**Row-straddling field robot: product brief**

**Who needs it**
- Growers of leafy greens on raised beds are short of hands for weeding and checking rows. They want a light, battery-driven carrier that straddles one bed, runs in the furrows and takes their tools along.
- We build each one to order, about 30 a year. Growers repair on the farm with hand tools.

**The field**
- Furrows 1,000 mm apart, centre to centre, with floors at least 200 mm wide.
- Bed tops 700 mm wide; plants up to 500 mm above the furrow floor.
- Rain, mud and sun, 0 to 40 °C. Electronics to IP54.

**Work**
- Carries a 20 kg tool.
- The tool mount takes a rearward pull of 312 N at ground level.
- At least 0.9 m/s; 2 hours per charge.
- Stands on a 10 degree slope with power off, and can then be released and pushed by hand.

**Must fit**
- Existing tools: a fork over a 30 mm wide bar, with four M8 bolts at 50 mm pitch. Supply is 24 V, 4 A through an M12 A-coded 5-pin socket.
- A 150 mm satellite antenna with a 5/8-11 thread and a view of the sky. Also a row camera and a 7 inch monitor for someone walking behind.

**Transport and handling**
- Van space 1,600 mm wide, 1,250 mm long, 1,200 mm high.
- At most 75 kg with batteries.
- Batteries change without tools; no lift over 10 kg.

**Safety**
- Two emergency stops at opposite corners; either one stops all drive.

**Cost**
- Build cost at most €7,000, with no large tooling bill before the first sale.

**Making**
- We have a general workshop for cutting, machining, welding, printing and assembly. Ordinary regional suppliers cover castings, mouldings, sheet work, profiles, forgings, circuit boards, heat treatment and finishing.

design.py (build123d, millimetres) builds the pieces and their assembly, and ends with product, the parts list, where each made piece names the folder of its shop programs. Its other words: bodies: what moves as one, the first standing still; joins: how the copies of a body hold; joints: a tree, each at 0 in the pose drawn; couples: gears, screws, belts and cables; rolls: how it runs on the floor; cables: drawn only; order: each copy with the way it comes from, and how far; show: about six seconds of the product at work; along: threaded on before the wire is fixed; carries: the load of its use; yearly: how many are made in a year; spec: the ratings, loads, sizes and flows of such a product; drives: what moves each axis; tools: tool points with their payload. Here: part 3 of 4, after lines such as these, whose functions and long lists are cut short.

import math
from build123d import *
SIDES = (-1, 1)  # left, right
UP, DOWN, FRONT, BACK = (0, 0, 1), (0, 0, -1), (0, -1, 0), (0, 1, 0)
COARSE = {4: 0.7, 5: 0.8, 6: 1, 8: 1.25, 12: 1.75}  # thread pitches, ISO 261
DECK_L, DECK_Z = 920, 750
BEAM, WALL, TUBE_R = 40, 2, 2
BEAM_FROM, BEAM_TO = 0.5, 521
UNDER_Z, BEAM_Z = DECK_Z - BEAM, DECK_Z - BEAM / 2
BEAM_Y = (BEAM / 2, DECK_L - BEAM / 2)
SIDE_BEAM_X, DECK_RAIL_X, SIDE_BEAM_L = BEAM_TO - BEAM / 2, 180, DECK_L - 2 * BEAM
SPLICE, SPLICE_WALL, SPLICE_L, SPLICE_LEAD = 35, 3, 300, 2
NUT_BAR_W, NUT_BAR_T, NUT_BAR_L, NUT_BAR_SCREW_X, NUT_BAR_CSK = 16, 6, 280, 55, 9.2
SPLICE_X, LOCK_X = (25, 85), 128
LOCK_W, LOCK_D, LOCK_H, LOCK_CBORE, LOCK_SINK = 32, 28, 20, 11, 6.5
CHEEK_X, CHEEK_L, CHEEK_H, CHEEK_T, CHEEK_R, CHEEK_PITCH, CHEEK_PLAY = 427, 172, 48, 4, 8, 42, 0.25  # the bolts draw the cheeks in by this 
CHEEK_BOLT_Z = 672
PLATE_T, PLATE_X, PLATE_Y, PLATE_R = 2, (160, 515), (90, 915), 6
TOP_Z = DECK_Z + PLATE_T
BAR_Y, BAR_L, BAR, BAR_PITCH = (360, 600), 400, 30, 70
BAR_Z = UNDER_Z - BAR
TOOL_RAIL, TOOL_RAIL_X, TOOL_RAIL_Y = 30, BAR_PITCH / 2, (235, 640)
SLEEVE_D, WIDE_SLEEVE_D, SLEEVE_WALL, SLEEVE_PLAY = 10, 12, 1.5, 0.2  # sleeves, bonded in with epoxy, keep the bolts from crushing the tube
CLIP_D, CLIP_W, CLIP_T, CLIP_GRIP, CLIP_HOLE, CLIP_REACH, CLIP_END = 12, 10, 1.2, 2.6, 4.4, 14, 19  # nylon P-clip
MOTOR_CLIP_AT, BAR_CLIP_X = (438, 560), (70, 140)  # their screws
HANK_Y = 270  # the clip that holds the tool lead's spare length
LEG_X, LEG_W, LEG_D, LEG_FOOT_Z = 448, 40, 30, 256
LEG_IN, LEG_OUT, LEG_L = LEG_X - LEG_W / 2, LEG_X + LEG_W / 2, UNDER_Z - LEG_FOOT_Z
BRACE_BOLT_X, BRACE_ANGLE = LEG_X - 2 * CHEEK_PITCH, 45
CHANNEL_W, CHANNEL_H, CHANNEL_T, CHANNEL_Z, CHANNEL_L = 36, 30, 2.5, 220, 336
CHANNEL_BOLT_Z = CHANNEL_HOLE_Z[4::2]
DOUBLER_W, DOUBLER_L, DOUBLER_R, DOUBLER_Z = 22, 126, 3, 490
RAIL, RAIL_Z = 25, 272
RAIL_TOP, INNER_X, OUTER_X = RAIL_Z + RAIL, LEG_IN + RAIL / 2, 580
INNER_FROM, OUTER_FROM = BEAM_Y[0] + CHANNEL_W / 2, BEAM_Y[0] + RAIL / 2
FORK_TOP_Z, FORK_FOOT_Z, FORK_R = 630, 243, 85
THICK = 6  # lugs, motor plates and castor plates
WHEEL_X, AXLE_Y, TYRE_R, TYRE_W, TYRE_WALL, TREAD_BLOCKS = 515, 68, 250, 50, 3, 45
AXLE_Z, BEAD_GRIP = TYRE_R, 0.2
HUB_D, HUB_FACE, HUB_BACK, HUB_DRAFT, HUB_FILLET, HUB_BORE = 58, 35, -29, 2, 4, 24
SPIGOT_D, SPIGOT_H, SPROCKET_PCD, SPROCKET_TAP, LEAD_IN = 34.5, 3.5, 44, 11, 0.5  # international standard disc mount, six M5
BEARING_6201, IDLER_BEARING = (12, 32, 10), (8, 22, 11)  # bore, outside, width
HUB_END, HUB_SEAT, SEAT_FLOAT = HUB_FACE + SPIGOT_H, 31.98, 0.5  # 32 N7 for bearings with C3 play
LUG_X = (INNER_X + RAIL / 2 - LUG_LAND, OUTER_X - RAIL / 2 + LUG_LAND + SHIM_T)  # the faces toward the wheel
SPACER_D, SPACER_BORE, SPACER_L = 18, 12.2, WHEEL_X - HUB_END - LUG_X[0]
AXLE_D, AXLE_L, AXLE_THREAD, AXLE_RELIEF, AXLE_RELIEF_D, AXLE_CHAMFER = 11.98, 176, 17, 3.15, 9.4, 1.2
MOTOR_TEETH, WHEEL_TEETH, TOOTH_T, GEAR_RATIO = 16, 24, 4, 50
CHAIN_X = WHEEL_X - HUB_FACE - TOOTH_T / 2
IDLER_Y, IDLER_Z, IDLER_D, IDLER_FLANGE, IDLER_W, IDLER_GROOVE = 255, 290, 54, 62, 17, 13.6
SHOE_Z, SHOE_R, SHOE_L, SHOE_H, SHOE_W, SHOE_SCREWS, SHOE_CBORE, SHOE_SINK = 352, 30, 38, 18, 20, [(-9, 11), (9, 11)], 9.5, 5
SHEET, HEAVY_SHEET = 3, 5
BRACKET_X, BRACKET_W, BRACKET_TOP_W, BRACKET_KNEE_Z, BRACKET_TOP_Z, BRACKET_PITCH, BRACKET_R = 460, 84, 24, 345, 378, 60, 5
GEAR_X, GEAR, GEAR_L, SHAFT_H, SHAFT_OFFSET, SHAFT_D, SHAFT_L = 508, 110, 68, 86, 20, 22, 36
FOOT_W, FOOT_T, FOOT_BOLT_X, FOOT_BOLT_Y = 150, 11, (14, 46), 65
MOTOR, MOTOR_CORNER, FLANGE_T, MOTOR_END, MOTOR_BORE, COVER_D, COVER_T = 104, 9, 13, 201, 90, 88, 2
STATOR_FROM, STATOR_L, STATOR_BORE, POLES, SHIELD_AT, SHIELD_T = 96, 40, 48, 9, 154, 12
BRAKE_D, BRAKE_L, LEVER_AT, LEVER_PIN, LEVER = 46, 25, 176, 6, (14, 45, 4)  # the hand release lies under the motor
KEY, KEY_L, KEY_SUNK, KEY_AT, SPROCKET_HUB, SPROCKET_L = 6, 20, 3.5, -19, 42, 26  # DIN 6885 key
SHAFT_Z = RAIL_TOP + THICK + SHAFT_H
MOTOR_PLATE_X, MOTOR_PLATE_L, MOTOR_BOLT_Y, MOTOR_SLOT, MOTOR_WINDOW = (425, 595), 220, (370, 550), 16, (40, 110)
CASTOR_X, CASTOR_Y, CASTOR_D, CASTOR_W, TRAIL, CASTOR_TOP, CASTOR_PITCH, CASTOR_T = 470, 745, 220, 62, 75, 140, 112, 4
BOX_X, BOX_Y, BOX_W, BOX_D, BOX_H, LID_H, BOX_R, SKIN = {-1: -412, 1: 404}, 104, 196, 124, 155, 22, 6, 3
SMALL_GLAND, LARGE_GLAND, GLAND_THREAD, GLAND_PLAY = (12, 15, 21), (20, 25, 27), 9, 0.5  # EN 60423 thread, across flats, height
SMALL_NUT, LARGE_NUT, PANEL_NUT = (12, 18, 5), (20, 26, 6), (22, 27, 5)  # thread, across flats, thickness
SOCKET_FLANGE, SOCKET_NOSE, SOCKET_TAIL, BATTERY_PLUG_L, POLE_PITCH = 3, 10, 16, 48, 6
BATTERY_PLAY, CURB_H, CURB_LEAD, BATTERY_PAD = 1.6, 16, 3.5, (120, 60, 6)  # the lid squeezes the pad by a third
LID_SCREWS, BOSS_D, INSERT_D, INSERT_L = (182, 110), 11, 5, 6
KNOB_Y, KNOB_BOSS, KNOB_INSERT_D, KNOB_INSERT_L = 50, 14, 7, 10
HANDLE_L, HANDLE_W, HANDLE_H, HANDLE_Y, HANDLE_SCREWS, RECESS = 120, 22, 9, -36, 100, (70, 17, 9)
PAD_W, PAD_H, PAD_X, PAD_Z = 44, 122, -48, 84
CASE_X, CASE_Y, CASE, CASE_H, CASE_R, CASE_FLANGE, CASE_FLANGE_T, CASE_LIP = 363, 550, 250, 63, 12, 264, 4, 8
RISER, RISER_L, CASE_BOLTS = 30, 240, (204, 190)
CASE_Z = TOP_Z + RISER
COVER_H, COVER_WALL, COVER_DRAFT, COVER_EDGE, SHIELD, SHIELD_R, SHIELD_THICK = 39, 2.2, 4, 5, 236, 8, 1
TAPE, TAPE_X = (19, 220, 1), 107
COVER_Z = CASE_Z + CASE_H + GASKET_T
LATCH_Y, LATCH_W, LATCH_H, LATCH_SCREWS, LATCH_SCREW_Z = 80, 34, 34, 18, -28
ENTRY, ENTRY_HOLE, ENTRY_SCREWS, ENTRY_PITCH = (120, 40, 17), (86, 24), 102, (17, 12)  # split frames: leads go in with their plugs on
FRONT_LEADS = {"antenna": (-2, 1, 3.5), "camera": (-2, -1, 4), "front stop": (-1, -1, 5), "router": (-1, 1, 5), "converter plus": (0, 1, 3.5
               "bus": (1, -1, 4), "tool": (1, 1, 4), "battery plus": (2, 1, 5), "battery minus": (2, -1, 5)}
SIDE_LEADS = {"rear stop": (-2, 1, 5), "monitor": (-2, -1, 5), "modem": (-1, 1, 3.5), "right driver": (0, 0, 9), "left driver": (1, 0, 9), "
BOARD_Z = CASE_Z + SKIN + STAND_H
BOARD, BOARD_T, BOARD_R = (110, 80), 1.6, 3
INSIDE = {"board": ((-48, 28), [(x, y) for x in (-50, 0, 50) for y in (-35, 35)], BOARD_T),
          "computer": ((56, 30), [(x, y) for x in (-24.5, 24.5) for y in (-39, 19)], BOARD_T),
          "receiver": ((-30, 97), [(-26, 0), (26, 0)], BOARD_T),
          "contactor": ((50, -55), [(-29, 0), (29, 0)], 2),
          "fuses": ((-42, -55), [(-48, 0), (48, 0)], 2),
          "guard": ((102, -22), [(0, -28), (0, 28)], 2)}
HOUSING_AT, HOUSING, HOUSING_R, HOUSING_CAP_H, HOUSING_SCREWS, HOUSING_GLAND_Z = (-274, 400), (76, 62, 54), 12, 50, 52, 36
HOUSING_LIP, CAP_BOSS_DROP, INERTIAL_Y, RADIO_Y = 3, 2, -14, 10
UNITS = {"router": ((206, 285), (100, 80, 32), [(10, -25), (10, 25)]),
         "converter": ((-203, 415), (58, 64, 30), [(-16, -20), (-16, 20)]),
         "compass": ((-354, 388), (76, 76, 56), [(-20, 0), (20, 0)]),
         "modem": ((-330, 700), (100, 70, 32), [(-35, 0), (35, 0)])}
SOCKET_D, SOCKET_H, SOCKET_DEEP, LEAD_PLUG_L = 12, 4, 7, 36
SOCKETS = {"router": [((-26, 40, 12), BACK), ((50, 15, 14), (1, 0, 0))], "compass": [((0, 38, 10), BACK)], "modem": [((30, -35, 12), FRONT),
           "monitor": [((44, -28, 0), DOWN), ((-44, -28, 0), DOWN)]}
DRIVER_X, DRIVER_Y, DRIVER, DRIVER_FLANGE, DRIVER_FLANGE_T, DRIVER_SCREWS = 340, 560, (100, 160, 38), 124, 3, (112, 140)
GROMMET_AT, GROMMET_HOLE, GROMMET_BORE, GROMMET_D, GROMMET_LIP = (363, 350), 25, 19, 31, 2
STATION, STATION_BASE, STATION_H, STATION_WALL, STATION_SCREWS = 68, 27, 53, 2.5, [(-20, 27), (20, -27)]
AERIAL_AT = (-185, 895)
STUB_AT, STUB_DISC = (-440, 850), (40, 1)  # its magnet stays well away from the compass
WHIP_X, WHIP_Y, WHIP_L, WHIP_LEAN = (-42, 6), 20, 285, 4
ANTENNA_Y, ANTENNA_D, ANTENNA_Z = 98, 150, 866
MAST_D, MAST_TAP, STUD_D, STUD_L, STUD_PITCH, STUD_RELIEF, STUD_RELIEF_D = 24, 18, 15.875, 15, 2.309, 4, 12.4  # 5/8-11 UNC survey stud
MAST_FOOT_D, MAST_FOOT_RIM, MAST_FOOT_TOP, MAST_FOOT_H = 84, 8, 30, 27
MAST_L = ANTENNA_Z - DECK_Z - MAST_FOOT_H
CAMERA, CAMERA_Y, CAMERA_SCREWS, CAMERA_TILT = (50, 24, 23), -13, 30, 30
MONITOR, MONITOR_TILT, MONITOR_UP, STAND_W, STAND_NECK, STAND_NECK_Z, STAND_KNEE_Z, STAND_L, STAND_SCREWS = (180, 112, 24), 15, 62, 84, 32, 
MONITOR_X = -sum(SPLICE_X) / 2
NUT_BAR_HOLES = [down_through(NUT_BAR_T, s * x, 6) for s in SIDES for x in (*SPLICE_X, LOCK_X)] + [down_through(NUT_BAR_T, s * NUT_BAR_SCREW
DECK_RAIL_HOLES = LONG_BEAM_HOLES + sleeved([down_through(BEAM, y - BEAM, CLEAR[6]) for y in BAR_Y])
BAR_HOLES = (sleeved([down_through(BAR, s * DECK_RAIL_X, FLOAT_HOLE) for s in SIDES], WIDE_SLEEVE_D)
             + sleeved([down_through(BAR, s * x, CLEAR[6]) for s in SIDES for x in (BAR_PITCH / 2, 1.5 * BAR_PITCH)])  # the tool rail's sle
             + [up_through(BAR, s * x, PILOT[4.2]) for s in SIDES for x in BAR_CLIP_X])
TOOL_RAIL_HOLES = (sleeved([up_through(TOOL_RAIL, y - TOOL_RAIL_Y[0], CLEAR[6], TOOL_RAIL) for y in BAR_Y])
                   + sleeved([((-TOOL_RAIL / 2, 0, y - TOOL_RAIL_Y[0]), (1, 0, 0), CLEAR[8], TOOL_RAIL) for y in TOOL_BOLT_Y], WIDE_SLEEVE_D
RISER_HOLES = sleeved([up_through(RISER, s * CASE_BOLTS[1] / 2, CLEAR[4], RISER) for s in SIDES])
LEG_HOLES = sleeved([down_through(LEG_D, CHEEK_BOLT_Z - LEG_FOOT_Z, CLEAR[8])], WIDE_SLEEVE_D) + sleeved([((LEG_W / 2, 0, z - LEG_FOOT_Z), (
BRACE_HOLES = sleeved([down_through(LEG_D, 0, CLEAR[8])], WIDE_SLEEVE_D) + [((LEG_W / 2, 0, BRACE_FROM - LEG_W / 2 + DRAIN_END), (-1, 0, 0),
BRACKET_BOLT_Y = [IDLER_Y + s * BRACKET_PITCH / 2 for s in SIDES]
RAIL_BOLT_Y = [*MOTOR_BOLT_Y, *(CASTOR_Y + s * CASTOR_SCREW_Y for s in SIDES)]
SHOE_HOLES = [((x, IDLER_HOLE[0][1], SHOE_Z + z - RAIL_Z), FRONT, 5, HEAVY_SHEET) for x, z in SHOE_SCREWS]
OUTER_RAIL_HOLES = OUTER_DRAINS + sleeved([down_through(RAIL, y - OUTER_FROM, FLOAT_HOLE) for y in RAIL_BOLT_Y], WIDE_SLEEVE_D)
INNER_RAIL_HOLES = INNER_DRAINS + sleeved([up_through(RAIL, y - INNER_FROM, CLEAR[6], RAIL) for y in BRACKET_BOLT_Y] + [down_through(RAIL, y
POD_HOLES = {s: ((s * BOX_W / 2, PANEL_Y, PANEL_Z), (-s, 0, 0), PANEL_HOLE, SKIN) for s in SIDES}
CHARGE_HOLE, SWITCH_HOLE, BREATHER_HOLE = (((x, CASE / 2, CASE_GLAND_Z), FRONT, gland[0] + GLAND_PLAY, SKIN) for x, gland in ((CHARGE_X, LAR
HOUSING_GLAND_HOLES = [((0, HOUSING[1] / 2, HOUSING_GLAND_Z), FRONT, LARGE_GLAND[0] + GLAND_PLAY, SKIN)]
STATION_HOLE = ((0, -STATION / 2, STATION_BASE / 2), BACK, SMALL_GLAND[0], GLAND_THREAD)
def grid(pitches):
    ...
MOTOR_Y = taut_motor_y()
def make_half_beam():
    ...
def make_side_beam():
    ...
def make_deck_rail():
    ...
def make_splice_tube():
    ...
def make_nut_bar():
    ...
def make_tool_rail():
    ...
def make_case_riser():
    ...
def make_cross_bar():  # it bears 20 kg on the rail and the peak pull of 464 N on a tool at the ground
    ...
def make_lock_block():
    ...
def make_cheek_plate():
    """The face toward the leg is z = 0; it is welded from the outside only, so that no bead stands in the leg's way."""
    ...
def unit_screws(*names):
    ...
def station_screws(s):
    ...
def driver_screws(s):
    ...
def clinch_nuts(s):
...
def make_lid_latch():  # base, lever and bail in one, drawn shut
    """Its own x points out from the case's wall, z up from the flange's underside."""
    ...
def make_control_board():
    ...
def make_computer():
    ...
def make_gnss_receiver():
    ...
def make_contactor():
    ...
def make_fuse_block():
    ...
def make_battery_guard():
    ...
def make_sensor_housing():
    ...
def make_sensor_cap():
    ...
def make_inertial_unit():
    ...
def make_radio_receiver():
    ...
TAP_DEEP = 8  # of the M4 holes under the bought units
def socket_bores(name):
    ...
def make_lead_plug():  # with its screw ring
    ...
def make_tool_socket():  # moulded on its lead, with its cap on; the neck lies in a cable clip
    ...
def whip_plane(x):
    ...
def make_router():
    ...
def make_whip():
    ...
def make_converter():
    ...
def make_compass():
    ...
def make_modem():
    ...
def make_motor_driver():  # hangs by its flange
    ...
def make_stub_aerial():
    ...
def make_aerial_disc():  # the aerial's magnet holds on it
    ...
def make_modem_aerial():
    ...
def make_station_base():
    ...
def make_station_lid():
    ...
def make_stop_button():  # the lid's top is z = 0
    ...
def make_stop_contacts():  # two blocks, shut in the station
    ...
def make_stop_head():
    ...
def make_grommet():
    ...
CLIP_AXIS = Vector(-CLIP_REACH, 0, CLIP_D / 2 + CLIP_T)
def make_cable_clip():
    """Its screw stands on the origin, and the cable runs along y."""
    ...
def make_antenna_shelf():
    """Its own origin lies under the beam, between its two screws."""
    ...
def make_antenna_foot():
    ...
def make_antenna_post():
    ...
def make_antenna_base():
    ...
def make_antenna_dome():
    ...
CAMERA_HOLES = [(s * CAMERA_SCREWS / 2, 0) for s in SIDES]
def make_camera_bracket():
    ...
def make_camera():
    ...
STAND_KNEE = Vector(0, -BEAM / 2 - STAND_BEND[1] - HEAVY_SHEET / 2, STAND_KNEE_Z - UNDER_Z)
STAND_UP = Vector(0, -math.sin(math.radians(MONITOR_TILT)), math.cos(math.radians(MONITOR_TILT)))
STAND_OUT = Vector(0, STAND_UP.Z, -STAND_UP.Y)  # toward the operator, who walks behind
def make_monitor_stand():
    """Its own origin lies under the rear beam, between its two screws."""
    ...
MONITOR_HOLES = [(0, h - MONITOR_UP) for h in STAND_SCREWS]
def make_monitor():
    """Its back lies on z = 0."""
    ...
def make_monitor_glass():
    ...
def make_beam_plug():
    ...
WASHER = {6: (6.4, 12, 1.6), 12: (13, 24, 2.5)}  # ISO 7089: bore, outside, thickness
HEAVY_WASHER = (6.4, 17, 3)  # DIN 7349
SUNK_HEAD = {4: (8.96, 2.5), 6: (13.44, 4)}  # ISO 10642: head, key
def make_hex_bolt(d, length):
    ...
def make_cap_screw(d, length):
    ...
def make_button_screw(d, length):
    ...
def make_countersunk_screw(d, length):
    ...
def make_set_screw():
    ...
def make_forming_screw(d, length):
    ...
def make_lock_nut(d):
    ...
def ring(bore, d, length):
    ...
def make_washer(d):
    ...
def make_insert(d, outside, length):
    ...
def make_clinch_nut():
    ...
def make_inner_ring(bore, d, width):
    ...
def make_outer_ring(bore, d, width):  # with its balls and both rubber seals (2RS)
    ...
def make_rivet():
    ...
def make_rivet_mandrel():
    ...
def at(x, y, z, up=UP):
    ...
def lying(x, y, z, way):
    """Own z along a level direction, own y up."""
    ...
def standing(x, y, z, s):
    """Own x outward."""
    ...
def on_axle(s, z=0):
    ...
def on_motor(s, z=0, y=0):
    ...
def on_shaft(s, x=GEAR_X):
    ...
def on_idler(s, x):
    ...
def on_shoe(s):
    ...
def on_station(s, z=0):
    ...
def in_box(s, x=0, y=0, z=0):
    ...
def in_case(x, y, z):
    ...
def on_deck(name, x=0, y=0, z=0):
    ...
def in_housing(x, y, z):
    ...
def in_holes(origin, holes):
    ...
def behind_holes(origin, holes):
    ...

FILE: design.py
def under_bar(x, y, way):
    """A cable clip, its loop toward the front (-1) or the rear (1)."""
    return Location(Plane((x, y, BAR_Z), x_dir=(0, -way, 0), z_dir=DOWN))


def under_rail(x, y):
    """A nut; under the outer rail it lies on a washer."""
    return at(x, y, RAIL_Z - (HEAVY_WASHER[2] if abs(x) == OUTER_X else 0), DOWN)


CORNERS = [(s, y) for s in SIDES for y in BEAM_Y]
LEG_PLACES = [standing(s * LEG_X, y, LEG_FOOT_Z, -s) for s, y in CORNERS]
BRACE_PLACES = [standing(s * BRACE_BOLT_X, y, CHEEK_BOLT_Z, -s) * Rot(0, BRACE_ANGLE, 0) for s, y in CORNERS]
DECK_RAIL_PLACES = [lying(s * DECK_RAIL_X, BEAM, BEAM_Z, BACK) for s in SIDES]
RISER_PLACES = [lying(CASE_X + s * CASE_BOLTS[0] / 2, CASE_Y, TOP_Z + RISER / 2, BACK) for s in SIDES]
TOOL_RAIL_PLACE = lying(TOOL_RAIL_X, TOOL_RAIL_Y[0], UNDER_Z + TOOL_RAIL / 2, BACK)
BAR_PLACES = [lying(0, y, BAR_Z + BAR / 2, (1, 0, 0)) for y in BAR_Y]
OUTER_RAIL_PLACES, INNER_RAIL_PLACES = ([lying(s * x, y, RAIL_Z + RAIL / 2, BACK) for s in SIDES] for x, y in ((OUTER_X, OUTER_FROM), (INNER_X, INNER_FROM)))
TUBES = {"Leg": (LEG_PLACES, LEG_HOLES), "Brace": (BRACE_PLACES, BRACE_HOLES), "Deck rail": (DECK_RAIL_PLACES, DECK_RAIL_HOLES), "Case riser": (RISER_PLACES, RISER_HOLES), "Cross bar": (BAR_PLACES, BAR_HOLES),
         "Tool rail": ([TOOL_RAIL_PLACE], TOOL_RAIL_HOLES), "Outer rail": (OUTER_RAIL_PLACES, OUTER_RAIL_HOLES), "Inner rail": (INNER_RAIL_PLACES, INNER_RAIL_HOLES)}
# Each sleeve's tube and place
SEATS = {sleeve: [(f"{name}-{k + 1}", place * at(*mouth, way)) for name in tubes for k, place in enumerate(TUBES[name][0]) for mouth, way, size, _ in TUBES[name][1] if size == d + SLEEVE_PLAY]
         for sleeve, d, tubes in [("Cheek sleeve", WIDE_SLEEVE_D, ("Leg", "Brace", "Cross bar", "Tool rail")), ("Wide sleeve", WIDE_SLEEVE_D, ("Outer rail",)), ("Rail sleeve", SLEEVE_D, ("Inner rail",)),
                                  ("Long sleeve", SLEEVE_D, ("Leg", "Deck rail")), ("Short sleeve", SLEEVE_D, ("Case riser", "Tool rail", "Cross bar"))]}
MOTOR_CLIPS = [Location(Plane((s * MOTOR_CLIP_AT[0], MOTOR_CLIP_AT[1], DECK_Z), x_dir=(-s, 0, 0), z_dir=DOWN)) for s in SIDES]
FRONT_CLIPS, REAR_CLIPS = [under_bar(s * BAR_CLIP_X[1], BAR_Y[0], -1) for s in (1, -1)], [under_bar(x, BAR_Y[1], 1) for x in (BAR_CLIP_X[0], -BAR_CLIP_X[1])]
TOOL_CLIP = under_bar(BAR_CLIP_X[1], BAR_Y[1], -1)
BAR_CLIPS = [*FRONT_CLIPS, *REAR_CLIPS, TOOL_CLIP]
TOOL_SOCKET_PLACE = at(*(TOOL_CLIP * Location(CLIP_AXIS)).position, (-1, 0, 0))
HANK_CLIP = Location(Plane((BEAM_TO, HANK_Y, BEAM_Z), x_dir=UP, z_dir=(1, 0, 0)))
CHEEK_IN = LEG_D / 2 + CHEEK_PLAY
CHEEK_BOLT_AT = [(s * x, y) for s, y in CORNERS for x in (LEG_X, BRACE_BOLT_X)]
# Each splice screw, and the bracket that it holds as well
SPLICE_SCREWS = [(-SPLICE_X[1], BEAM_Y[0], 0), *[(x, BEAM_Y[0], SHEET) for x in (-SPLICE_X[0], *SPLICE_X)], *[(s * x, BEAM_Y[1], t) for s, t in ((-1, HEAVY_SHEET), (1, 0)) for x in SPLICE_X]]
MOTOR_BOLT_AT = [(s * x, y) for s in SIDES for x in (INNER_X, OUTER_X) for y in MOTOR_BOLT_Y]
FOOT_BOLT_AT = [(s * (GEAR_X + x), MOTOR_Y + y) for s in SIDES for x, y in FOOT_BOLTS]
CASTOR_SCREW_AT = [(s * x, CASTOR_Y + y) for s in SIDES for x, y in CASTOR_SCREWS]
CASTOR_BOLT_AT = [(s * CASTOR_X + x, CASTOR_Y + y) for s in SIDES for x, y in CASTOR_BOLTS]
BRACKET_BOLT_AT = [(s * INNER_X, y) for s in SIDES for y in BRACKET_BOLT_Y]
BAR_BOLT_AT = [(s * DECK_RAIL_X, y) for s in SIDES for y in BAR_Y]
TOOL_RAIL_BOLT_AT = [(TOOL_RAIL_X, y) for y in BAR_Y]
FLOAT_AT = [(s * OUTER_X, y) for s in SIDES for y in RAIL_BOLT_Y]
LEVER_PLACES = [Location((s * (GEAR_X + LEVER_AT), MOTOR_Y, SHAFT_Z - SHAFT_OFFSET - MOTOR / 2)) for s in SIDES]
LATCH_PLACES = [standing(*in_case(s * CASE / 2, way * LATCH_Y, CASE_Z + LATCH_Z), s) for s in SIDES for way in SIDES]
ENTRY_PLACES = [Location(in_case(0, 0, CASE_Z)) * Location(wall) for wall in ENTRY_WALLS]
BREAKER_PLACES, SOCKET_PLACES = ([in_holes(in_box(s), [POD_HOLES[s * way]])[0] for s in SIDES] for way in (1, -1))

CHARGE_PLACE, SWITCH_PLACE = in_holes(in_case(0, 0, CASE_Z), [CHARGE_HOLE, SWITCH_HOLE])
AXLE_ENDS = [(s, x + way * THICK, way) for s in SIDES for x, way in zip(LUG_X, SIDES)]
HUB_BEARING_Z = (HUB_END - BEARING_6201[2], HUB_BACK)
STAND_AT = Vector(MONITOR_X, BEAM_Y[1], UNDER_Z)
MONITOR_PLACE = Location(Plane(STAND_AT + STAND_KNEE + STAND_UP * MONITOR_UP + STAND_OUT * HEAVY_SHEET / 2, x_dir=(-1, 0, 0), z_dir=STAND_OUT))
PLUG_PLACES = {name: [(MONITOR_PLACE if name == "monitor" else Location(on_deck(name))) * at(*mouth, -way) for mouth, way, _, _ in socket_bores(name)] for name in SOCKETS}
LEAD_PLUGS = [place for places in PLUG_PLACES.values() for place in places]

if __name__ == "__main__":
    def copies(piece, places):
        return [place * piece for place in places]

    def sleeves(name):
        return [place for _, place in SEATS[name]]

    nut6, nut8, bolt6x40, screw4x8 = make_lock_nut(6), make_lock_nut(8), make_hex_bolt(6, 40), make_button_screw(4, 8)
    screw29, panel_nut, insert, heavy_washer = make_forming_screw(2.9, 9.5), make_panel_nut(*PANEL_NUT), make_insert(4, INSERT_D, INSERT_L), ring(*HEAVY_WASHER)
    assembly = Compound(children=[
        *copies(make_half_beam(), [lying(0, y, BEAM_Z, (s, 0, 0)) for s, y in CORNERS]),  # Half beam
        *copies(make_side_beam(), [lying(s * SIDE_BEAM_X, BEAM, BEAM_Z, BACK) for s in SIDES]),  # Side beam
        *copies(make_deck_rail(), DECK_RAIL_PLACES),  # Deck rail
        *copies(make_cheek_plate(), [lying(s * CHEEK_X, y + way * CHEEK_IN, UNDER_Z, (0, way, 0)) for s, y in CORNERS for way in SIDES]),  # Cheek plate
        *copies(make_splice_tube(), [lying(0, y, UNDER_Z + WALL + SPLICE / 2, (1, 0, 0)) for y in BEAM_Y]),  # Splice tube
        *copies(make_nut_bar(), [lying(0, y, UNDER_Z + WALL + SPLICE_WALL + NUT_BAR_T / 2, (1, 0, 0)) for y in BEAM_Y]),  # Nut bar
        *copies(make_countersunk_screw(4, 10), [at(s * NUT_BAR_SCREW_X, y, UNDER_Z + WALL + (NUT_BAR_CSK - SUNK_HEAD[4][0]) / 2, DOWN) for y in BEAM_Y for s in SIDES]),  # Nut bar screw
        *copies(make_lock_block(), [at(s * LOCK_X, y, UNDER_Z, DOWN) for s, y in CORNERS]),  # Lock block
        *copies(make_cap_screw(6, 25), [at(s * LOCK_X, y, UNDER_Z - LOCK_H + LOCK_SINK, DOWN) for s, y in CORNERS]),  # Lock screw
        *copies(make_hex_bolt(6, 16), [at(x, y, UNDER_Z - t, DOWN) for x, y, t in SPLICE_SCREWS]),  # Splice screw
        *copies(make_beam_plug(), [lying(s * BEAM_TO, y, BEAM_Z, (s, 0, 0)) for s, y in CORNERS]),  # Beam plug
        *copies(make_cross_bar(), BAR_PLACES),  # Cross bar
        *copies(make_hex_bolt(6, 85), [at(x, y, TOP_Z) for x, y in BAR_BOLT_AT]),  # Cross bar bolt
        TOOL_RAIL_PLACE * make_tool_rail(),  # Tool rail-1
        *copies(make_hex_bolt(6, 80), [at(x, y, UNDER_Z + TOOL_RAIL) for x, y in TOOL_RAIL_BOLT_AT]),  # Tool rail bolt
        *copies(heavy_washer, [at(x, y, BAR_Z, DOWN) for x, y in BAR_BOLT_AT + TOOL_RAIL_BOLT_AT]),  # Cross bar washer
        *copies(nut6, [at(x, y, BAR_Z - HEAVY_WASHER[2], DOWN) for x, y in BAR_BOLT_AT + TOOL_RAIL_BOLT_AT]),  # Cross bar nut
        TOOL_SOCKET_PLACE * make_tool_socket(),  # Tool socket-1
        Location((0, 0, DECK_Z)) * make_left_deck_plate(),  # Left deck plate-1
        Location((0, 0, DECK_Z)) * make_right_deck_plate(),  # Right deck plate-1
        *copies(make_rivet(), [at(x, y, TOP_Z) for s in SIDES for x, y in rivets(s)]),  # Deck rivet
        *copies(make_rivet_mandrel(), [at(x, y, TOP_Z) for s in SIDES for x, y in rivets(s)]),  # Rivet mandrel
        *copies(make_clinch_nut(), [at(x, y, TOP_Z) for s in SIDES for x, y in clinch_nuts(s)]),  # Clinch nut
        *copies(make_cable_clip(), [*MOTOR_CLIPS, *BAR_CLIPS, HANK_CLIP]),  # Cable clip
        *copies(screw4x8, [place * Location((0, 0, CLIP_GRIP)) for place in MOTOR_CLIPS]),  # Clip screw
        *copies(make_forming_screw(4.2, 13), [place * Location((0, 0, CLIP_GRIP)) for place in BAR_CLIPS]),  # Bar clip screw
        HANK_CLIP * Location((0, 0, CLIP_GRIP)) * make_forming_screw(4.2, 13),  # Hank screw-1

        *copies(make_leg(), LEG_PLACES),  # Leg
        *copies(make_brace(), BRACE_PLACES),  # Brace
        *copies(make_fork_tube(), [standing(s * LEG_OUT, y, FORK_TOP_Z, s) for s, y in CORNERS]),  # Fork tube
        *copies(make_outer_rail(), OUTER_RAIL_PLACES),  # Outer rail
        *copies(make_leg_channel(), [Location((s * (LEG_IN - CHANNEL_T), y, CHANNEL_Z), (0, 0, -90 * s)) for s, y in CORNERS]),  # Leg channel
        *copies(make_channel_doubler(), [lying(s * (LEG_IN - CHANNEL_T + CHANNEL_H / 2), y + way * CHANNEL_W / 2, DOUBLER_Z, (0, way, 0)) for s in SIDES for y, way in zip(BEAM_Y, SIDES)]),  # Channel doubler
        *copies(make_inner_rail(), INNER_RAIL_PLACES),  # Inner rail
        *copies(make_axle_lug(), [lying(s * x, AXLE_Y, AXLE_Z, (-s * way, 0, 0)) for s, x, way in AXLE_ENDS]),  # Axle lug
        *copies(make_cheek_sleeve(), sleeves("Cheek sleeve")),  # Cheek sleeve
        *copies(make_long_sleeve(), sleeves("Long sleeve")),  # Long sleeve
        *copies(make_hex_bolt(8, 50), [at(x, y - CHEEK_IN - CHEEK_T, CHEEK_BOLT_Z, FRONT) for x, y in CHEEK_BOLT_AT]),  # Cheek bolt
        *copies(nut8, [at(x, y + CHEEK_IN + CHEEK_T, CHEEK_BOLT_Z, BACK) for x, y in CHEEK_BOLT_AT]),  # Cheek nut
        *copies(make_hex_bolt(6, 55), [at(s * (LEG_IN - CHANNEL_T), y, z, (-s, 0, 0)) for s, y in CORNERS for z in CHANNEL_BOLT_Z]),  # Channel bolt
        *copies(nut6, [at(s * LEG_OUT, y, z, (s, 0, 0)) for s, y in CORNERS for z in CHANNEL_BOLT_Z]),  # Channel nut

        *copies(make_rail_sleeve(), sleeves("Rail sleeve")),  # Rail sleeve
        *copies(make_wide_sleeve(), sleeves("Wide sleeve")),  # Wide sleeve
        *copies(heavy_washer, [at(x, y, RAIL_Z, DOWN) for x, y in FLOAT_AT]),  # Outer rail washer
        *copies(make_castor_plate(), [standing(0, CASTOR_Y, RAIL_TOP, s) for s in SIDES]),  # Castor plate
        *copies(make_countersunk_screw(6, 45), [at(x, y, RAIL_TOP + THICK) for x, y in CASTOR_SCREW_AT]),  # Castor plate screw
        *copies(nut6, [under_rail(x, y) for x, y in CASTOR_SCREW_AT]),  # Castor plate nut
        *copies(make_castor_post(), [at(x, y, RAIL_Z) for x, y in CASTOR_BOLT_AT]),  # Castor post
        *copies(make_hex_bolt(10, 55), [at(x, y, RAIL_Z - CASTOR_T, DOWN) for x, y in CASTOR_BOLT_AT]),  # Castor bolt
        *copies(make_lock_nut(10), [at(x, y, RAIL_TOP + THICK) for x, y in CASTOR_BOLT_AT]),  # Castor nut
        *copies(make_castor_top(), [Location((s * CASTOR_X, CASTOR_Y, RAIL_Z)) for s in SIDES]),  # Castor top
        *copies(make_castor_fork(), [Location((s * CASTOR_X, CASTOR_Y, RAIL_Z)) for s in SIDES]),  # Castor fork
        *copies(make_castor_wheel(), [at(s * CASTOR_X, CASTOR_Y + TRAIL, CASTOR_D / 2, (1, 0, 0)) for s in SIDES]),  # Castor wheel

        *copies(make_wheel_centre(), [on_axle(s) for s in SIDES]),  # Wheel centre
        *copies(make_rim(), [on_axle(s) for s in SIDES]),  # Rim
        *copies(make_inner_tube(), [on_axle(s) for s in SIDES]),  # Inner tube
        *copies(make_tyre(), [on_axle(s) for s in SIDES]),  # Tyre
        *copies(make_wheel_sprocket(), [on_axle(s, HUB_FACE) for s in SIDES]),  # Wheel sprocket
        *copies(make_cap_screw(5, 12), [on_axle(s, HUB_FACE + TOOTH_T) * Location(p) for s in SIDES for p in SPROCKET_SCREWS]),  # Sprocket screw
        *copies(make_outer_ring(*BEARING_6201), [on_axle(s, z) for s in SIDES for z in HUB_BEARING_Z]),  # Hub bearing outer
        *copies(make_inner_ring(*BEARING_6201), [on_axle(s, z) for s in SIDES for z in HUB_BEARING_Z]),  # Hub bearing inner
        *copies(make_hub_tube(), [on_axle(s, HUB_BACK + BEARING_6201[2]) for s in SIDES]),  # Hub tube
        *copies(make_axle_spacer(), [on_axle(s) * at(0, 0, z, way) for s in SIDES for z, way in ((HUB_END + SPACER_L, DOWN), (HUB_BACK - SPACER_L, UP))]),  # Axle spacer
        *copies(make_axle_shim(), [Location(Plane((s * LUG_X[1], AXLE_Y, AXLE_Z), x_dir=(0, 0, s), z_dir=(-s, 0, 0))) for s in SIDES]),  # Axle shim
        *copies(make_axle(), [on_axle(s, WHEEL_X - sum(LUG_X) / 2) for s in SIDES]),  # Axle
        *copies(make_washer(12), [at(s * x, AXLE_Y, AXLE_Z, (s * way, 0, 0)) for s, x, way in AXLE_ENDS]),  # Axle washer
        *copies(make_lock_nut(12), [at(s * (x + way * WASHER[12][2]), AXLE_Y, AXLE_Z, (s * way, 0, 0)) for s, x, way in AXLE_ENDS]),  # Axle nut

        *copies(make_motor_plate(), [standing(0, MOTOR_Y, RAIL_TOP, s) for s in SIDES]),  # Motor plate
        *copies(make_washer(6), [at(x, y, RAIL_TOP + THICK) for x, y in MOTOR_BOLT_AT]),  # Motor plate washer
        *copies(make_hex_bolt(6, 45), [at(x, y, RAIL_TOP + THICK + WASHER[6][2]) for x, y in MOTOR_BOLT_AT]),  # Motor plate bolt
        *copies(nut6, [under_rail(x, y) for x, y in MOTOR_BOLT_AT]),  # Motor plate nut
        *copies(make_gearhead(), [on_motor(s) for s in SIDES]),  # Gearhead
        *copies(make_gearhead_shaft(), [on_shaft(s) for s in SIDES]),  # Gearhead shaft
        *copies(make_motor_flange(), [on_motor(s) for s in SIDES]),  # Motor flange
        *copies(make_motor_housing(), [on_motor(s) for s in SIDES]),  # Motor housing
        *copies(make_motor_cover(), [on_motor(s) for s in SIDES]),  # Motor cover
        *copies(make_motor_stator(), [on_motor(s) for s in SIDES]),  # Motor stator
        *copies(make_motor_rotor(), [on_motor(s, 0, -SHAFT_OFFSET) for s in SIDES]),  # Motor rotor
        *copies(make_motor_bearing(), [on_motor(s, z, -SHAFT_OFFSET) for s in SIDES for z in (GEAR_L + 3, SHIELD_AT)]),  # Motor bearing
        *copies(make_hall_board(), [on_motor(s, 0, -SHAFT_OFFSET) for s in SIDES]),  # Hall encoder
        *copies(make_motor_brake(), [on_motor(s, 0, -SHAFT_OFFSET) for s in SIDES]),  # Motor brake
        *copies(make_brake_lever(), LEVER_PLACES),  # Brake lever
        *copies(make_cap_screw(8, 30), [at(x, y, RAIL_TOP + THICK + FOOT_T) for x, y in FOOT_BOLT_AT]),  # Foot screw
        *copies(nut8, [at(x, y, RAIL_TOP, DOWN) for x, y in FOOT_BOLT_AT]),  # Foot nut
        *copies(make_key(), [on_shaft(s) for s in SIDES]),  # Key
        *copies(make_motor_sprocket(), [on_shaft(s, CHAIN_X) for s in SIDES]),  # Motor sprocket
        *copies(make_set_screw(), [on_shaft(s) * at(SHAFT_D / 2 + KEY - KEY_SUNK + 8, 0, KEY_AT, (1, 0, 0)) for s in SIDES]),  # Set screw
        *copies(make_chain(), [lying(s * CHAIN_X, AXLE_Y, AXLE_Z, (1, 0, 0)) for s in SIDES]),  # Chain
        *copies(make_idler_bracket(), [Location((s * INNER_X, IDLER_Y, RAIL_Z), (0, 0, -90 * s)) for s in SIDES]),  # Idler bracket
        *copies(bolt6x40, [at(x, y, RAIL_TOP) for x, y in BRACKET_BOLT_AT]),  # Idler bracket bolt
        *copies(nut6, [at(x, y, RAIL_Z - HEAVY_SHEET, DOWN) for x, y in BRACKET_BOLT_AT]),  # Idler bracket nut
        *copies(make_idler_bush(), [on_idler(s, BRACKET_X + HEAVY_SHEET) for s in SIDES]),  # Idler bush
        *copies(make_idler_roller(), [on_idler(s, CHAIN_X) for s in SIDES]),  # Idler roller
        *copies(make_outer_ring(*IDLER_BEARING), [on_idler(s, CHAIN_X - IDLER_BEARING[2] / 2) for s in SIDES]),  # Idler bearing outer
        *copies(make_inner_ring(*IDLER_BEARING), [on_idler(s, CHAIN_X - IDLER_BEARING[2] / 2) for s in SIDES]),  # Idler bearing inner
        *copies(make_hex_bolt(8, 35), [lying(s * BRACKET_X, IDLER_Y, IDLER_Z, (-s, 0, 0)) for s in SIDES]),  # Idler screw
        *copies(nut8, [on_idler(s, CHAIN_X + IDLER_BEARING[2] / 2) for s in SIDES]),  # Idler nut
        *copies(make_chain_shoe(), [on_shoe(s) for s in SIDES]),  # Chain shoe
        *copies(make_cap_screw(5, 20), [on_shoe(s) * Location((x, y, SHOE_W - SHOE_SINK)) for s in SIDES for x, y in SHOE_SCREWS]),  # Shoe screw

        *copies(make_battery_box(), [Location(in_box(s)) for s in SIDES]),  # Battery box
        *copies(make_insert(6, KNOB_INSERT_D, KNOB_INSERT_L), [at(*in_box(s, 0, KNOB_Y), DOWN) for s in SIDES]),  # Knob insert
        *copies(make_box_knob(), [at(*in_box(s, 0, KNOB_Y, -PLATE_T), DOWN) for s in SIDES]),  # Box knob
        *copies(insert, [Location(in_box(s, x, y, BOX_H)) for s in SIDES for x, y in grid(LID_SCREWS)]),  # Lid insert
        *copies(make_battery(), [Location(in_box(s, z=SKIN)) for s in SIDES]),  # Battery
        *copies(make_battery_pad(), [Location(in_box(s, z=BOX_H + LID_H - SKIN - BATTERY_PAD[2])) for s in SIDES]),  # Battery pad
        *copies(make_battery_lid(), [Location(in_box(s, z=BOX_H)) for s in SIDES]),  # Battery lid
        *copies(make_cap_screw(4, 10), [Location(in_box(s, x, y, BOX_H + LID_SEAT)) for s in SIDES for x, y in grid(LID_SCREWS)]),  # Lid screw
        *copies(make_carrying_handle(), [Location(in_box(s, 0, HANDLE_Y, BOX_H + LID_H)) for s in SIDES]),  # Carrying handle
        *copies(screw4x8, [at(*in_box(s, x, y, BOX_H + LID_H - SKIN), DOWN) for s in SIDES for x, y in HANDLE_FEET]),  # Handle screw
        *copies(make_breaker(), [place * Location((0, 0, -SKIN)) for place in BREAKER_PLACES]),  # Breaker
        *copies(panel_nut, BREAKER_PLACES),  # Breaker nut
        *copies(make_battery_socket(), SOCKET_PLACES),  # Battery socket
        *copies(panel_nut, [place * at(0, 0, -SKIN, DOWN) for place in SOCKET_PLACES]),  # Battery socket nut
        *copies(make_battery_plug(), [place * Location((0, 0, SOCKET_FLANGE)) for place in SOCKET_PLACES]),  # Battery plug
        lying(*in_box(-1, PAD_X, -BOX_D / 2, PAD_Z), FRONT) * make_front_pad(),  # Front pad-1
        Location((*STUB_AT, TOP_Z)) * make_aerial_disc(),  # Aerial disc-1
        Location((*STUB_AT, TOP_Z + STUB_DISC[1])) * make_stub_aerial(),  # Stub aerial-1

        *copies(make_case_riser(), RISER_PLACES),  # Case riser
        *copies(make_short_sleeve(), sleeves("Short sleeve")),  # Short sleeve
        Location(in_case(0, 0, CASE_Z)) * make_case(),  # Case-1
        *copies(insert, [at(x, y, CASE_Z, DOWN) for x, y in CASE_BOLT_AT]),  # Case insert
        *copies(make_cap_screw(4, 40), [at(x, y, DECK_Z, DOWN) for x, y in CASE_BOLT_AT]),  # Case screw
        ENTRY_PLACES[0] * make_entry_frame(FRONT_LEADS),  # Front entry frame-1
        ENTRY_PLACES[1] * make_entry_frame(SIDE_LEADS),  # Side entry frame-1
        *copies(make_forming_screw(4.2, 25), [place * Location((s * ENTRY_SCREWS / 2, 0, ENTRY[2])) for place in ENTRY_PLACES for s in SIDES]),  # Entry frame screw
        *copies(make_gland(*LARGE_GLAND, 3), in_holes(in_housing(0, 0, 0), HOUSING_GLAND_HOLES)),  # Three-way gland
        *copies(make_panel_nut(*LARGE_NUT), behind_holes(in_case(0, 0, CASE_Z), [CHARGE_HOLE]) + behind_holes(in_housing(0, 0, 0), HOUSING_GLAND_HOLES)),  # Gland nut
        CHARGE_PLACE * make_charging_socket(),  # Charging socket-1
        SWITCH_PLACE * Location((0, 0, -SKIN)) * make_power_switch(),  # Power switch-1
        SWITCH_PLACE * make_switch_boot(),  # Switch boot-1
        *copies(make_breather(), in_holes(in_case(0, 0, CASE_Z), [BREATHER_HOLE])),  # Breather
        *copies(make_panel_nut(*SMALL_NUT), behind_holes(in_case(0, 0, CASE_Z), [BREATHER_HOLE])),  # Breather nut
        Location(in_case(*INSIDE["board"][0], BOARD_Z)) * make_control_board(),  # Control board-1
        Location(in_case(*INSIDE["computer"][0], BOARD_Z)) * make_computer(),  # Computer-1
        Location(in_case(*INSIDE["receiver"][0], BOARD_Z)) * make_gnss_receiver(),  # GNSS receiver-1
        Location(in_case(*INSIDE["contactor"][0], BOARD_Z)) * make_contactor(),  # Contactor-1
        Location(in_case(*INSIDE["fuses"][0], BOARD_Z)) * make_fuse_block(),  # Fuse block-1
        Location(in_case(*INSIDE["guard"][0], BOARD_Z)) * make_battery_guard(),  # Battery guard-1
        *copies(screw29, [Location(in_case(x, y, BOARD_Z + INSIDE[n][2])) for n in BOARDS for x, y in inside_screws(n)]),  # Board screw
        *copies(make_forming_screw(2.5, 8), [Location(in_case(x, y, BOARD_Z + BOARD_T)) for x, y in inside_screws("computer")]),  # Computer screw
        Location(in_case(0, 0, CASE_Z + CASE_H)) * make_case_gasket(),  # Case gasket-1
        Location(in_case(0, 0, COVER_Z)) * make_case_lid(),  # Case lid-1
        *copies(make_shield_tape(), [Location(in_case(s * TAPE_X, 0, COVER_Z + COVER_H)) for s in SIDES]),  # Shield tape
        Location(in_case(0, 0, COVER_Z + COVER_H + TAPE[2])) * make_sun_shield(),  # Sun shield-1
        *copies(make_lid_latch(), LATCH_PLACES),  # Lid latch
        *copies(screw29, [place * Location((0, 0, 1.5)) for place in in_holes(in_case(0, 0, CASE_Z), LATCH_HOLES)]),  # Latch screw

        *copies(make_motor_driver(), [Location((s * DRIVER_X, DRIVER_Y, DECK_Z), (0, 180, 0)) for s in SIDES]),  # Motor driver
        *copies(screw4x8, [at(x, y, DECK_Z - DRIVER_FLANGE_T, DOWN) for s in SIDES for x, y in driver_screws(s)]),  # Driver screw
        Location(on_deck("router")) * make_router(),  # Router-1
        *copies(make_whip(), [Location(on_deck("router")) * Location(whip_plane(x)) for x in WHIP_X]),  # Whip aerial
        Location(on_deck("converter")) * make_converter(),  # Converter-1
        Location(on_deck("compass")) * make_compass(),  # Compass-1
        Location(on_deck("modem")) * make_modem(),  # Modem-1
        Location((*AERIAL_AT, TOP_Z)) * make_modem_aerial(),  # Modem aerial-1
        *copies(screw4x8, [at(x, y, DECK_Z, DOWN) for x, y in unit_screws(*UNITS)]),  # Unit screw
        Location(in_housing(0, 0, 0)) * make_sensor_housing(),  # Sensor housing-1
        Location(in_housing(0, 0, HOUSING[2])) * make_sensor_cap(),  # Sensor cap-1
        *copies(insert, [at(x, y, TOP_Z + HOUSING[2] - CAP_BOSS_DROP, DOWN) for x, y in HOUSING_FEET_AT]),  # Cap insert
        *copies(make_cap_screw(4, 60), [at(x, y, DECK_Z, DOWN) for x, y in HOUSING_FEET_AT]),  # Housing screw
        Location(in_housing(0, INERTIAL_Y, SKIN)) * make_inertial_unit(),  # Inertial unit-1
        Location(in_housing(0, RADIO_Y, SKIN)) * make_radio_receiver(),  # Radio receiver-1
        *copies(make_lead_plug(), LEAD_PLUGS),  # Lead plug
        *copies(make_station_base(), [Location(on_station(s)) for s in SIDES]),  # Stop station base
        *copies(make_station_lid(), [Location(on_station(s)) for s in SIDES]),  # Stop station lid

        *copies(make_stop_button(), [Location(on_station(s, STATION_H)) for s in SIDES]),  # Stop button
        *copies(make_stop_head(), [Location(on_station(s, STATION_H)) for s in SIDES]),  # Stop button head
        *copies(make_stop_contacts(), [Location(on_station(s, STATION_H)) for s in SIDES]),  # Stop button contacts
        *copies(make_gland(*SMALL_GLAND, 1), [in_holes(on_station(s), [STATION_HOLE])[0] for s in SIDES]),  # Station gland
        *copies(screw4x8, [at(x, y, TOP_Z + STATION_WALL) for s in SIDES for x, y in station_screws(s)]),  # Station screw
        *copies(make_clinch_nut(), [at(x, y, DECK_Z, DOWN) for s in SIDES for x, y in station_screws(s)]),  # Station nut
        Location((*GROMMET_AT, DECK_Z)) * make_grommet(),  # Grommet-1

        Location((0, BEAM_Y[0], UNDER_Z)) * make_antenna_shelf(),  # Antenna shelf-1
        Location((0, ANTENNA_Y, DECK_Z)) * make_antenna_foot(),  # Antenna foot-1
        Location((0, ANTENNA_Y, DECK_Z + MAST_FOOT_H)) * make_antenna_post(),  # Antenna post-1
        at(0, ANTENNA_Y, DECK_Z - SHEET, DOWN) * make_hex_bolt(8, 45),  # Antenna bolt-1
        Location((0, ANTENNA_Y, ANTENNA_Z)) * make_antenna_base(),  # Antenna base-1
        Location((0, ANTENNA_Y, ANTENNA_Z)) * make_antenna_dome(),  # Antenna dome-1
        Location((SPLICE_X[1], BEAM_Y[0], UNDER_Z - SHEET)) * make_camera_bracket(),  # Camera bracket-1
        Location((SPLICE_X[1], CAMERA_Y, UNDER_Z)) * make_camera(),  # Camera-1
        *copies(screw4x8, [at(SPLICE_X[1] + x, CAMERA_Y, UNDER_Z - SHEET, DOWN) for x, _ in CAMERA_HOLES]),  # Camera screw
        Location(STAND_AT) * make_monitor_stand(),  # Monitor stand-1
        MONITOR_PLACE * make_monitor(),  # Monitor-1
        MONITOR_PLACE * make_monitor_glass(),  # Monitor glass-1
        *copies(make_button_screw(4, 12), [MONITOR_PLACE * at(x, y, -HEAVY_SHEET, DOWN) for x, y in MONITOR_HOLES]),  # Monitor screw
    ])

# The product, as the shop takes it
EXTRUDED, STRONG, BENT, ALU = "aluminium 6063-T6", "aluminium 6061-T6", "aluminium 5052-H32", "aluminium"
BLACK, WHITE, BRIGHT, GRAPHITE = "black plastic", "white plastic", "stainless steel", "#232b33 plastic"
GEARMOTOR = "brushless gear motor 24 V 200 W 3000 rpm, 104 frame, Hall encoder, spur gearbox 50:1, spring brake 0.5 N m with hand release"
CASTOR = "swivel castor with hand-set swivel lock, top plate 140 x 140, 220 x 62 rubber, 150 kg"
IDLER = "flanged chain idler roller 54 x 17, hardened steel, zinc plated, on a sealed double-row ball bearing 8 x 22 x 11"
WHEEL = "20 inch three-spoke cast wheel, 406 rim, six-bolt disc mount, seats for 6201 bearings"
HUB_BEARING = "deep groove ball bearing 6201-2RS C3 sealed, 12 x 32 x 10, 6.8 kN"
WHEEL_TYRE = "pneumatic tyre 20 x 2.0 (50-406) with inner tube"
STOP = "emergency stop station 68 x 68, IP65, latching 40 mm head, 2 NC contacts 24 V 3 A"
BREAKER = "sealed, ignition-protected panel circuit breaker and isolator 40 A 32 V DC"
BATTERY_SOCKET = "keyed 2-pole panel socket 50 A, IP67, M22 x 1.5"
POWER_SWITCH = "toggle switch M12, on-off, 10 A 24 V DC, with sealing boot"
ANTENNA = "GNSS survey antenna 150 mm, 5/8-11 mount"
DISPLAY = "7 inch outdoor monitor 12 V 5 W"
ROUTER = "LTE and Wi-Fi router 12 V 4 W with two whip aerials"


def made(name, material, finish, **more):
    return {name: {"folder": name.lower().replace(" ", "_"), "material": material, "finish": finish, **more}}


def bought(name, material, finish, grams, **more):
    return {"bought": name, "material": material, "finish": finish, "grams": grams, **more}


def standard(name):
    return {"bought": name, "finish": BRIGHT}


def thread(d, pitch, start, end, male=False):
    return {"male": male, "d": d, "pitch": pitch, "from": list(start), "to": list(end)}


def tapped(holes, pitch=None):
    return [thread(d, pitch or COARSE[d], mouth, Vector(mouth) + Vector(way) * depth) for mouth, way, d, depth in holes]


def feet(places):
    return [thread(4, 0.7, (x, y, 0), (x, y, TAP_DEEP)) for x, y in places]


PIECES = {
    **{k: v for n in ("Castor post", "Rail sleeve", "Short sleeve", "Long sleeve", "Cheek sleeve", "Wide sleeve", "Case riser") for k, v in made(n, EXTRUDED, ALU).items()},
    **{k: v for n in ("Half beam", "Side beam", "Deck rail", "Splice tube", "Cross bar", "Tool rail", "Fork tube", "Outer rail", "Inner rail", "Leg channel",
                         "Leg", "Brace", "Lock block", "Axle lug", "Motor plate", "Castor plate", "Left deck plate", "Right deck plate") for k, v in made(n, STRONG, ALU).items()},
    **{k: v for n in ("Cheek plate", "Channel doubler", "Antenna shelf") for k, v in made(n, BENT, ALU).items()},
    **{k: v for n in ("Axle spacer", "Hub tube", "Idler bush") for k, v in made(n, "stainless steel 303", BRIGHT).items()},
    **{k: v for n in ("Battery box", "Battery lid", "Chain shoe") for k, v in made(n, "PA12", GRAPHITE).items()},
    **made("Axle", "alloy steel 42CrMo4", "zinc steel", threads=[thread(12, 1.75, (0, 0, s * AXLE_L / 2), (0, 0, s * (AXLE_L / 2 - AXLE_THREAD)), True) for s in SIDES]),
    **made("Nut bar", "mild steel S235", "zinc steel", threads=tapped(NUT_BAR_HOLES)),
    **made("Wheel sprocket", "steel C45", "zinc steel"),
    **made("Idler bracket", "stainless steel 304", BRIGHT, threads=tapped(SHOE_HOLES)),
    **made("Axle shim", "stainless steel 304", BRIGHT),
    **made("Case", "PA12", "#2c3548 plastic"),
    **made("Case lid", "PC", "clear"),
    **made("Case gasket", "foam", "light grey rubber"),
    **made("Sun shield", BENT, "white paint"),
    **made("Sensor housing", "PA12", WHITE),
    **made("Sensor cap", "PA12", WHITE),
    **made("Antenna foot", STRONG, "black paint"),
    **made("Antenna post", STRONG, ALU, threads=[thread(8, 1.25, (0, 0, 0), (0, 0, MAST_TAP)), thread(STUD_D, STUD_PITCH, (0, 0, MAST_L + STUD_RELIEF), (0, 0, MAST_L + STUD_L), True)]),
    **made("Camera bracket", BENT, "black paint"),
    **made("Monitor stand", BENT, "black paint"),
    **made("Control board", "FR4", "green"),

    "Gearhead": bought(GEARMOTOR, "aluminium A380", "#232b33 paint", 2100),
    "Gearhead shaft": bought(GEARMOTOR, "steel C45", "steel", 600),
    "Motor flange": bought(GEARMOTOR, "aluminium A380", ALU, 260),
    "Motor housing": bought(GEARMOTOR, "aluminium A380", "#232b33 paint", 720),
    "Motor cover": bought(GEARMOTOR, "aluminium A380", ALU, 30),
    "Motor stator": bought(GEARMOTOR, "electrical steel M400-50A", "copper", 850),
    "Motor rotor": bought(GEARMOTOR, "steel C45", "steel", 420),
    "Motor bearing": bought(GEARMOTOR, "bearing steel 100Cr6", "steel", 37),
    "Hall encoder": bought(GEARMOTOR, "FR4", "green", 10),
    "Motor brake": bought(GEARMOTOR, "mild steel S235", "zinc steel", 210),
    "Brake lever": bought(GEARMOTOR, "mild steel S235", "zinc steel", 28),
    "Motor driver": bought("brushless motor driver 24 V 200 W, 13 A rated, 25 A peak, RS-485, enable input, brake output, IP65", ALU, "black paint", 600),
    "Motor sprocket": bought("sprocket 083, 16 teeth, bore 22, keyway 6", "steel C45", "blackened steel", 255, threads=[thread(6, 1, (SPROCKET_HUB / 2, 0, SET_SCREW_Z), (SHAFT_D / 2, 0, SET_SCREW_Z))]),
    "Key": bought("gearhead shaft key 6 x 6 x 20, round ends", "steel C45", "steel", 5),
    "Chain": bought("roller chain 083, simplex, 12.7 mm pitch, 86 pitches", "steel", "steel", 480),
    "Tyre": bought(WHEEL_TYRE, "rubber", "#3a2f29 rubber", 720),
    "Inner tube": bought(WHEEL_TYRE, "butyl rubber", "black rubber", 140),
    "Wheel centre": bought(WHEEL, "aluminium A356", "#1c1e24 paint", 2180, threads=tapped([((x, y, HUB_FACE), DOWN, 5, SPROCKET_TAP) for x, y in SPROCKET_SCREWS])),
    "Rim": bought(WHEEL, "aluminium A356", ALU, 620),
    "Castor top": bought(CASTOR, "zinc steel", "zinc steel", 720),
    "Castor fork": bought(CASTOR, "zinc steel", "zinc steel", 1000),
    "Castor wheel": bought(CASTOR, "rubber", "#3a2f29 rubber", 1100),
    "Hub bearing outer": bought(HUB_BEARING, "bearing steel 100Cr6", "steel", 26),
    "Hub bearing inner": bought(HUB_BEARING, "bearing steel 100Cr6", "steel", 11),
    "Idler roller": bought(IDLER, "case-hardening steel 16MnCr5", "zinc steel", 270),
    "Idler bearing outer": bought(IDLER, "bearing steel 100Cr6", "steel", 15),
    "Idler bearing inner": bought(IDLER, "bearing steel 100Cr6", "steel", 5),
    "Battery": bought("sealed lead-acid battery 12 V 20 Ah, 181 x 77 x 167", "ABS", "dark grey plastic", 6000),
    "Battery pad": bought("self-adhesive foam pad 120 x 60 x 6", "foam", "black rubber", 6),
    "Shield tape": bought("double-sided acrylic foam tape 19 x 1", "foam", "light grey rubber", 3),
    "Front pad": bought("self-adhesive hook-and-loop pad 44 x 122", "PA6", BLACK, 4),
    "Breaker": bought(BREAKER, "PBT-GF30 V0", BLACK, 75, threads=[thread(22, 1.5, (0, 0, 0), (0, 0, 12), True)]),
    "Breaker nut": bought(BREAKER, "PA6", BLACK, 4, threads=[thread(22, 1.5, (0, 0, 0), (0, 0, 5))]),
    "Battery socket": bought(BATTERY_SOCKET, "PA6", BLACK, 30, threads=[thread(22, 1.5, (0, 0, -12), (0, 0, 0), True), thread(20, 1, (0, 0, SOCKET_FLANGE), (0, 0, SOCKET_FLANGE + SOCKET_NOSE), True)]),
    "Battery socket nut": bought(BATTERY_SOCKET, "PA6", BLACK, 4, threads=[thread(22, 1.5, (0, 0, 0), (0, 0, 5))]),
    "Battery plug": bought("keyed 2-pole cable plug 50 A, IP67, screw collar", "PA6", BLACK, 38, threads=[thread(20, 1, (0, 0, 0), (0, 0, SOCKET_NOSE + 1))]),
    "Box knob": bought("star knob 32, M6x12 stud, DIN 6336", "PA6-GF30", BLACK, 15, threads=[thread(6, 1, (0, 0, 0), (0, 0, -12), True)]),
    "Carrying handle": bought("lie-flat strap handle 120, steel core, 20 kg", "PVC", GRAPHITE, 32, threads=tapped([((x, 0, 0), UP, 4, HANDLE_H - 2) for x, _ in HANDLE_FEET])),
    "Stop station base": bought(STOP, "ABS", "grey plastic", 45, threads=tapped([STATION_HOLE], 1.5)),
    "Stop station lid": bought(STOP, "ABS", "yellow plastic", 40),
    "Stop button": bought(STOP, "PA6", BLACK, 14),
    "Stop button head": bought(STOP, "PA6", "red plastic", 14),
    "Stop button contacts": bought(STOP, "PA6", "grey plastic", 28),
    "Power switch": bought(POWER_SWITCH, "PBT-GF30 V0", BLACK, 22, threads=[thread(12, 0.75, (0, 0, 0), (0, 0, 10), True)]),
    "Switch boot": bought(POWER_SWITCH, "brass", "black rubber", 6, threads=[thread(12, 0.75, (0, 0, 0), (0, 0, 8))]),
    "Battery guard": bought("low-voltage disconnect 24 V 10 A, off at 22 V, on at 25 V, 2 mA", "PBT-GF30 V0", BLACK, 40),
    "Contactor": bought("DC contactor 50 A, coil 24 V 2.4 W", "PBT-GF30 V0", BLACK, 130),
    "Fuse block": bought("blade fuse block 6-way, split bus with return bus, 2 x 25 A, 7.5 A, 2 x 5 A and 2 A", "PBT-GF30 V0", BLACK, 140),
    "Charging socket": bought("3-pole panel socket 10 A with inhibit pin, IP67 with screw cap, M20 x 1.5", "PA6", BLACK, 14, threads=[thread(20, 1.5, (0, 0, -GLAND_THREAD), (0, 0, 0), True)]),
    "Breather": bought("membrane breather M12 x 1.5 with sealing ring, IP68", "PA6", BLACK, 2, threads=[thread(12, 1.5, (0, 0, -GLAND_THREAD), (0, 0, 0), True)]),
    "Computer": bought("single-board computer 85 x 56, 5 V 6 W", "FR4", "green", 60),
    "GNSS receiver": bought("RTK GNSS receiver module 5 V 0.7 W", "FR4", "red", 15),
    "Antenna base": bought(ANTENNA, ALU, "dark grey paint", 260, threads=[thread(STUD_D, STUD_PITCH, (0, 0, 0), (0, 0, STUD_L + 3))]),
    "Antenna dome": bought(ANTENNA, "ASA", WHITE, 120),
    "Camera": bought("USB row camera 5 V 1 W, IP67", ALU, "black paint", 45, threads=feet(CAMERA_HOLES)),
    "Monitor": bought(DISPLAY, "ASA", BLACK, 330, threads=feet(MONITOR_HOLES) + tapped(socket_bores("monitor"), 1)),
    "Monitor glass": bought(DISPLAY, "glass", "#10141c plastic", 35),
    "Router": bought(ROUTER, ALU, "black paint", 230, threads=feet(UNITS["router"][2]) + tapped(socket_bores("router"), 1)),
    "Whip aerial": bought(ROUTER, "TPU", BLACK, 28),
    "Converter": bought("DC-DC converter 24 V to 12 V and 5 V, 40 W, potted with its leads", ALU, "#2f7fd6 paint", 150, threads=feet(UNITS["converter"][2])),
    "Compass": bought("magnetic compass sensor dome 5 V 0.2 W, I2C", "ASA", WHITE, 70, threads=feet(UNITS["compass"][2]) + tapped(socket_bores("compass"), 1)),
    "Modem": bought("920 MHz correction radio modem 12 V 1 W", "ASA", WHITE, 130, threads=feet(UNITS["modem"][2]) + tapped(socket_bores("modem"), 1)),
    "Modem aerial": bought("920 MHz aerial on a self-adhesive foot", "TPU", BLACK, 8),
    "Stub aerial": bought("2.4 GHz aerial on a magnet foot", "TPU", "dark grey plastic", 40),
    "Aerial disc": bought("self-adhesive steel disc 40 x 1", "mild steel S235", "black paint", 10),
    "Lead plug": bought("keyed cable plug M8, 4 pins, straight, 30 V 3 A, IP67", "PA6", BLACK, 6, threads=[thread(8, 1, (0, 0, 1 - SOCKET_DEEP), (0, 0, 0), True)]),
    "Tool socket": bought("keyed cable socket M12 A, 5 pins, 60 V 4 A, IP67, moulded on its lead, with cap", "PA6", BLACK, 14),
    "Inertial unit": bought("inertial sensor 5 V 0.2 W, I2C, on foam tape", "ABS", BLACK, 15),
    "Radio receiver": bought("radio control receiver 2.4 GHz 5 V 0.3 W, on foam tape", "ABS", BLACK, 10),
    "Lid latch": bought("over-centre enclosure latch with a long wire bail", "stainless steel 304", BRIGHT, 22),
    "Beam plug": bought("flat-headed end stopper for 40 x 40 x 2 tube", "polyethylene", BLACK, 9),
    "Cable clip": bought("nylon P-clip 12 mm, 10 wide, M4, black", "PA6", BLACK, 0.95, flexible=True),
    "Grommet": bought("rubber grommet for a 25 mm hole, 25 x 19, 2 mm panel", "rubber", "black rubber", 3, flexible=True),
    "Station gland": bought("long-thread nylon gland M12 x 1.5 for a 5 mm lead", "PA6", BLACK, 4, threads=[thread(12, 1.5, (0, 0, -GLAND_THREAD), (0, 0, 0), True)]),
    "Three-way gland": bought("long-thread nylon gland M20 x 1.5 with a slit seal for 3 leads of 3.5 mm", "PA6", BLACK, 13, threads=[thread(20, 1.5, (0, 0, -GLAND_THREAD), (0, 0, 0), True)]),
    **{f"{wall} entry frame": bought(f"split cable entry frame 120 x 40 for an 86 x 24 cut-out, IP54, with gasket and slit inserts for {len(leads)} leads", "PA6", BLACK, 75)
       for wall, leads in (("Front", FRONT_LEADS), ("Side", SIDE_LEADS))},
    "Breather nut": bought("nylon gland locknut M12 x 1.5", "PA6", BLACK, 1, threads=[thread(12, 1.5, (0, 0, 0), (0, 0, SMALL_NUT[2]))]),
    "Gland nut": bought("nylon gland locknut M20 x 1.5", "PA6", BLACK, 2, threads=[thread(20, 1.5, (0, 0, 0), (0, 0, LARGE_NUT[2]))]),
    "Deck rivet": bought("blind rivet 4 x 8, dome, aluminium, grip 3 to 5", "aluminium AlMg3.5", ALU, 0.33, set=True),
    "Rivet mandrel": bought("blind rivet 4 x 8, dome, aluminium, grip 3 to 5", "mild steel", "zinc steel", 0.37, set=True),
    **{n: {"bought": "INSERT M4x6"} for n in ("Lid insert", "Case insert", "Cap insert")},
    "Knob insert": {"bought": "INSERT M6x10"},
    **{n: bought("heavy washer DIN 7349 M6, 17 x 3", "stainless steel 304", BRIGHT, 4.6) for n in ("Cross bar washer", "Outer rail washer")},
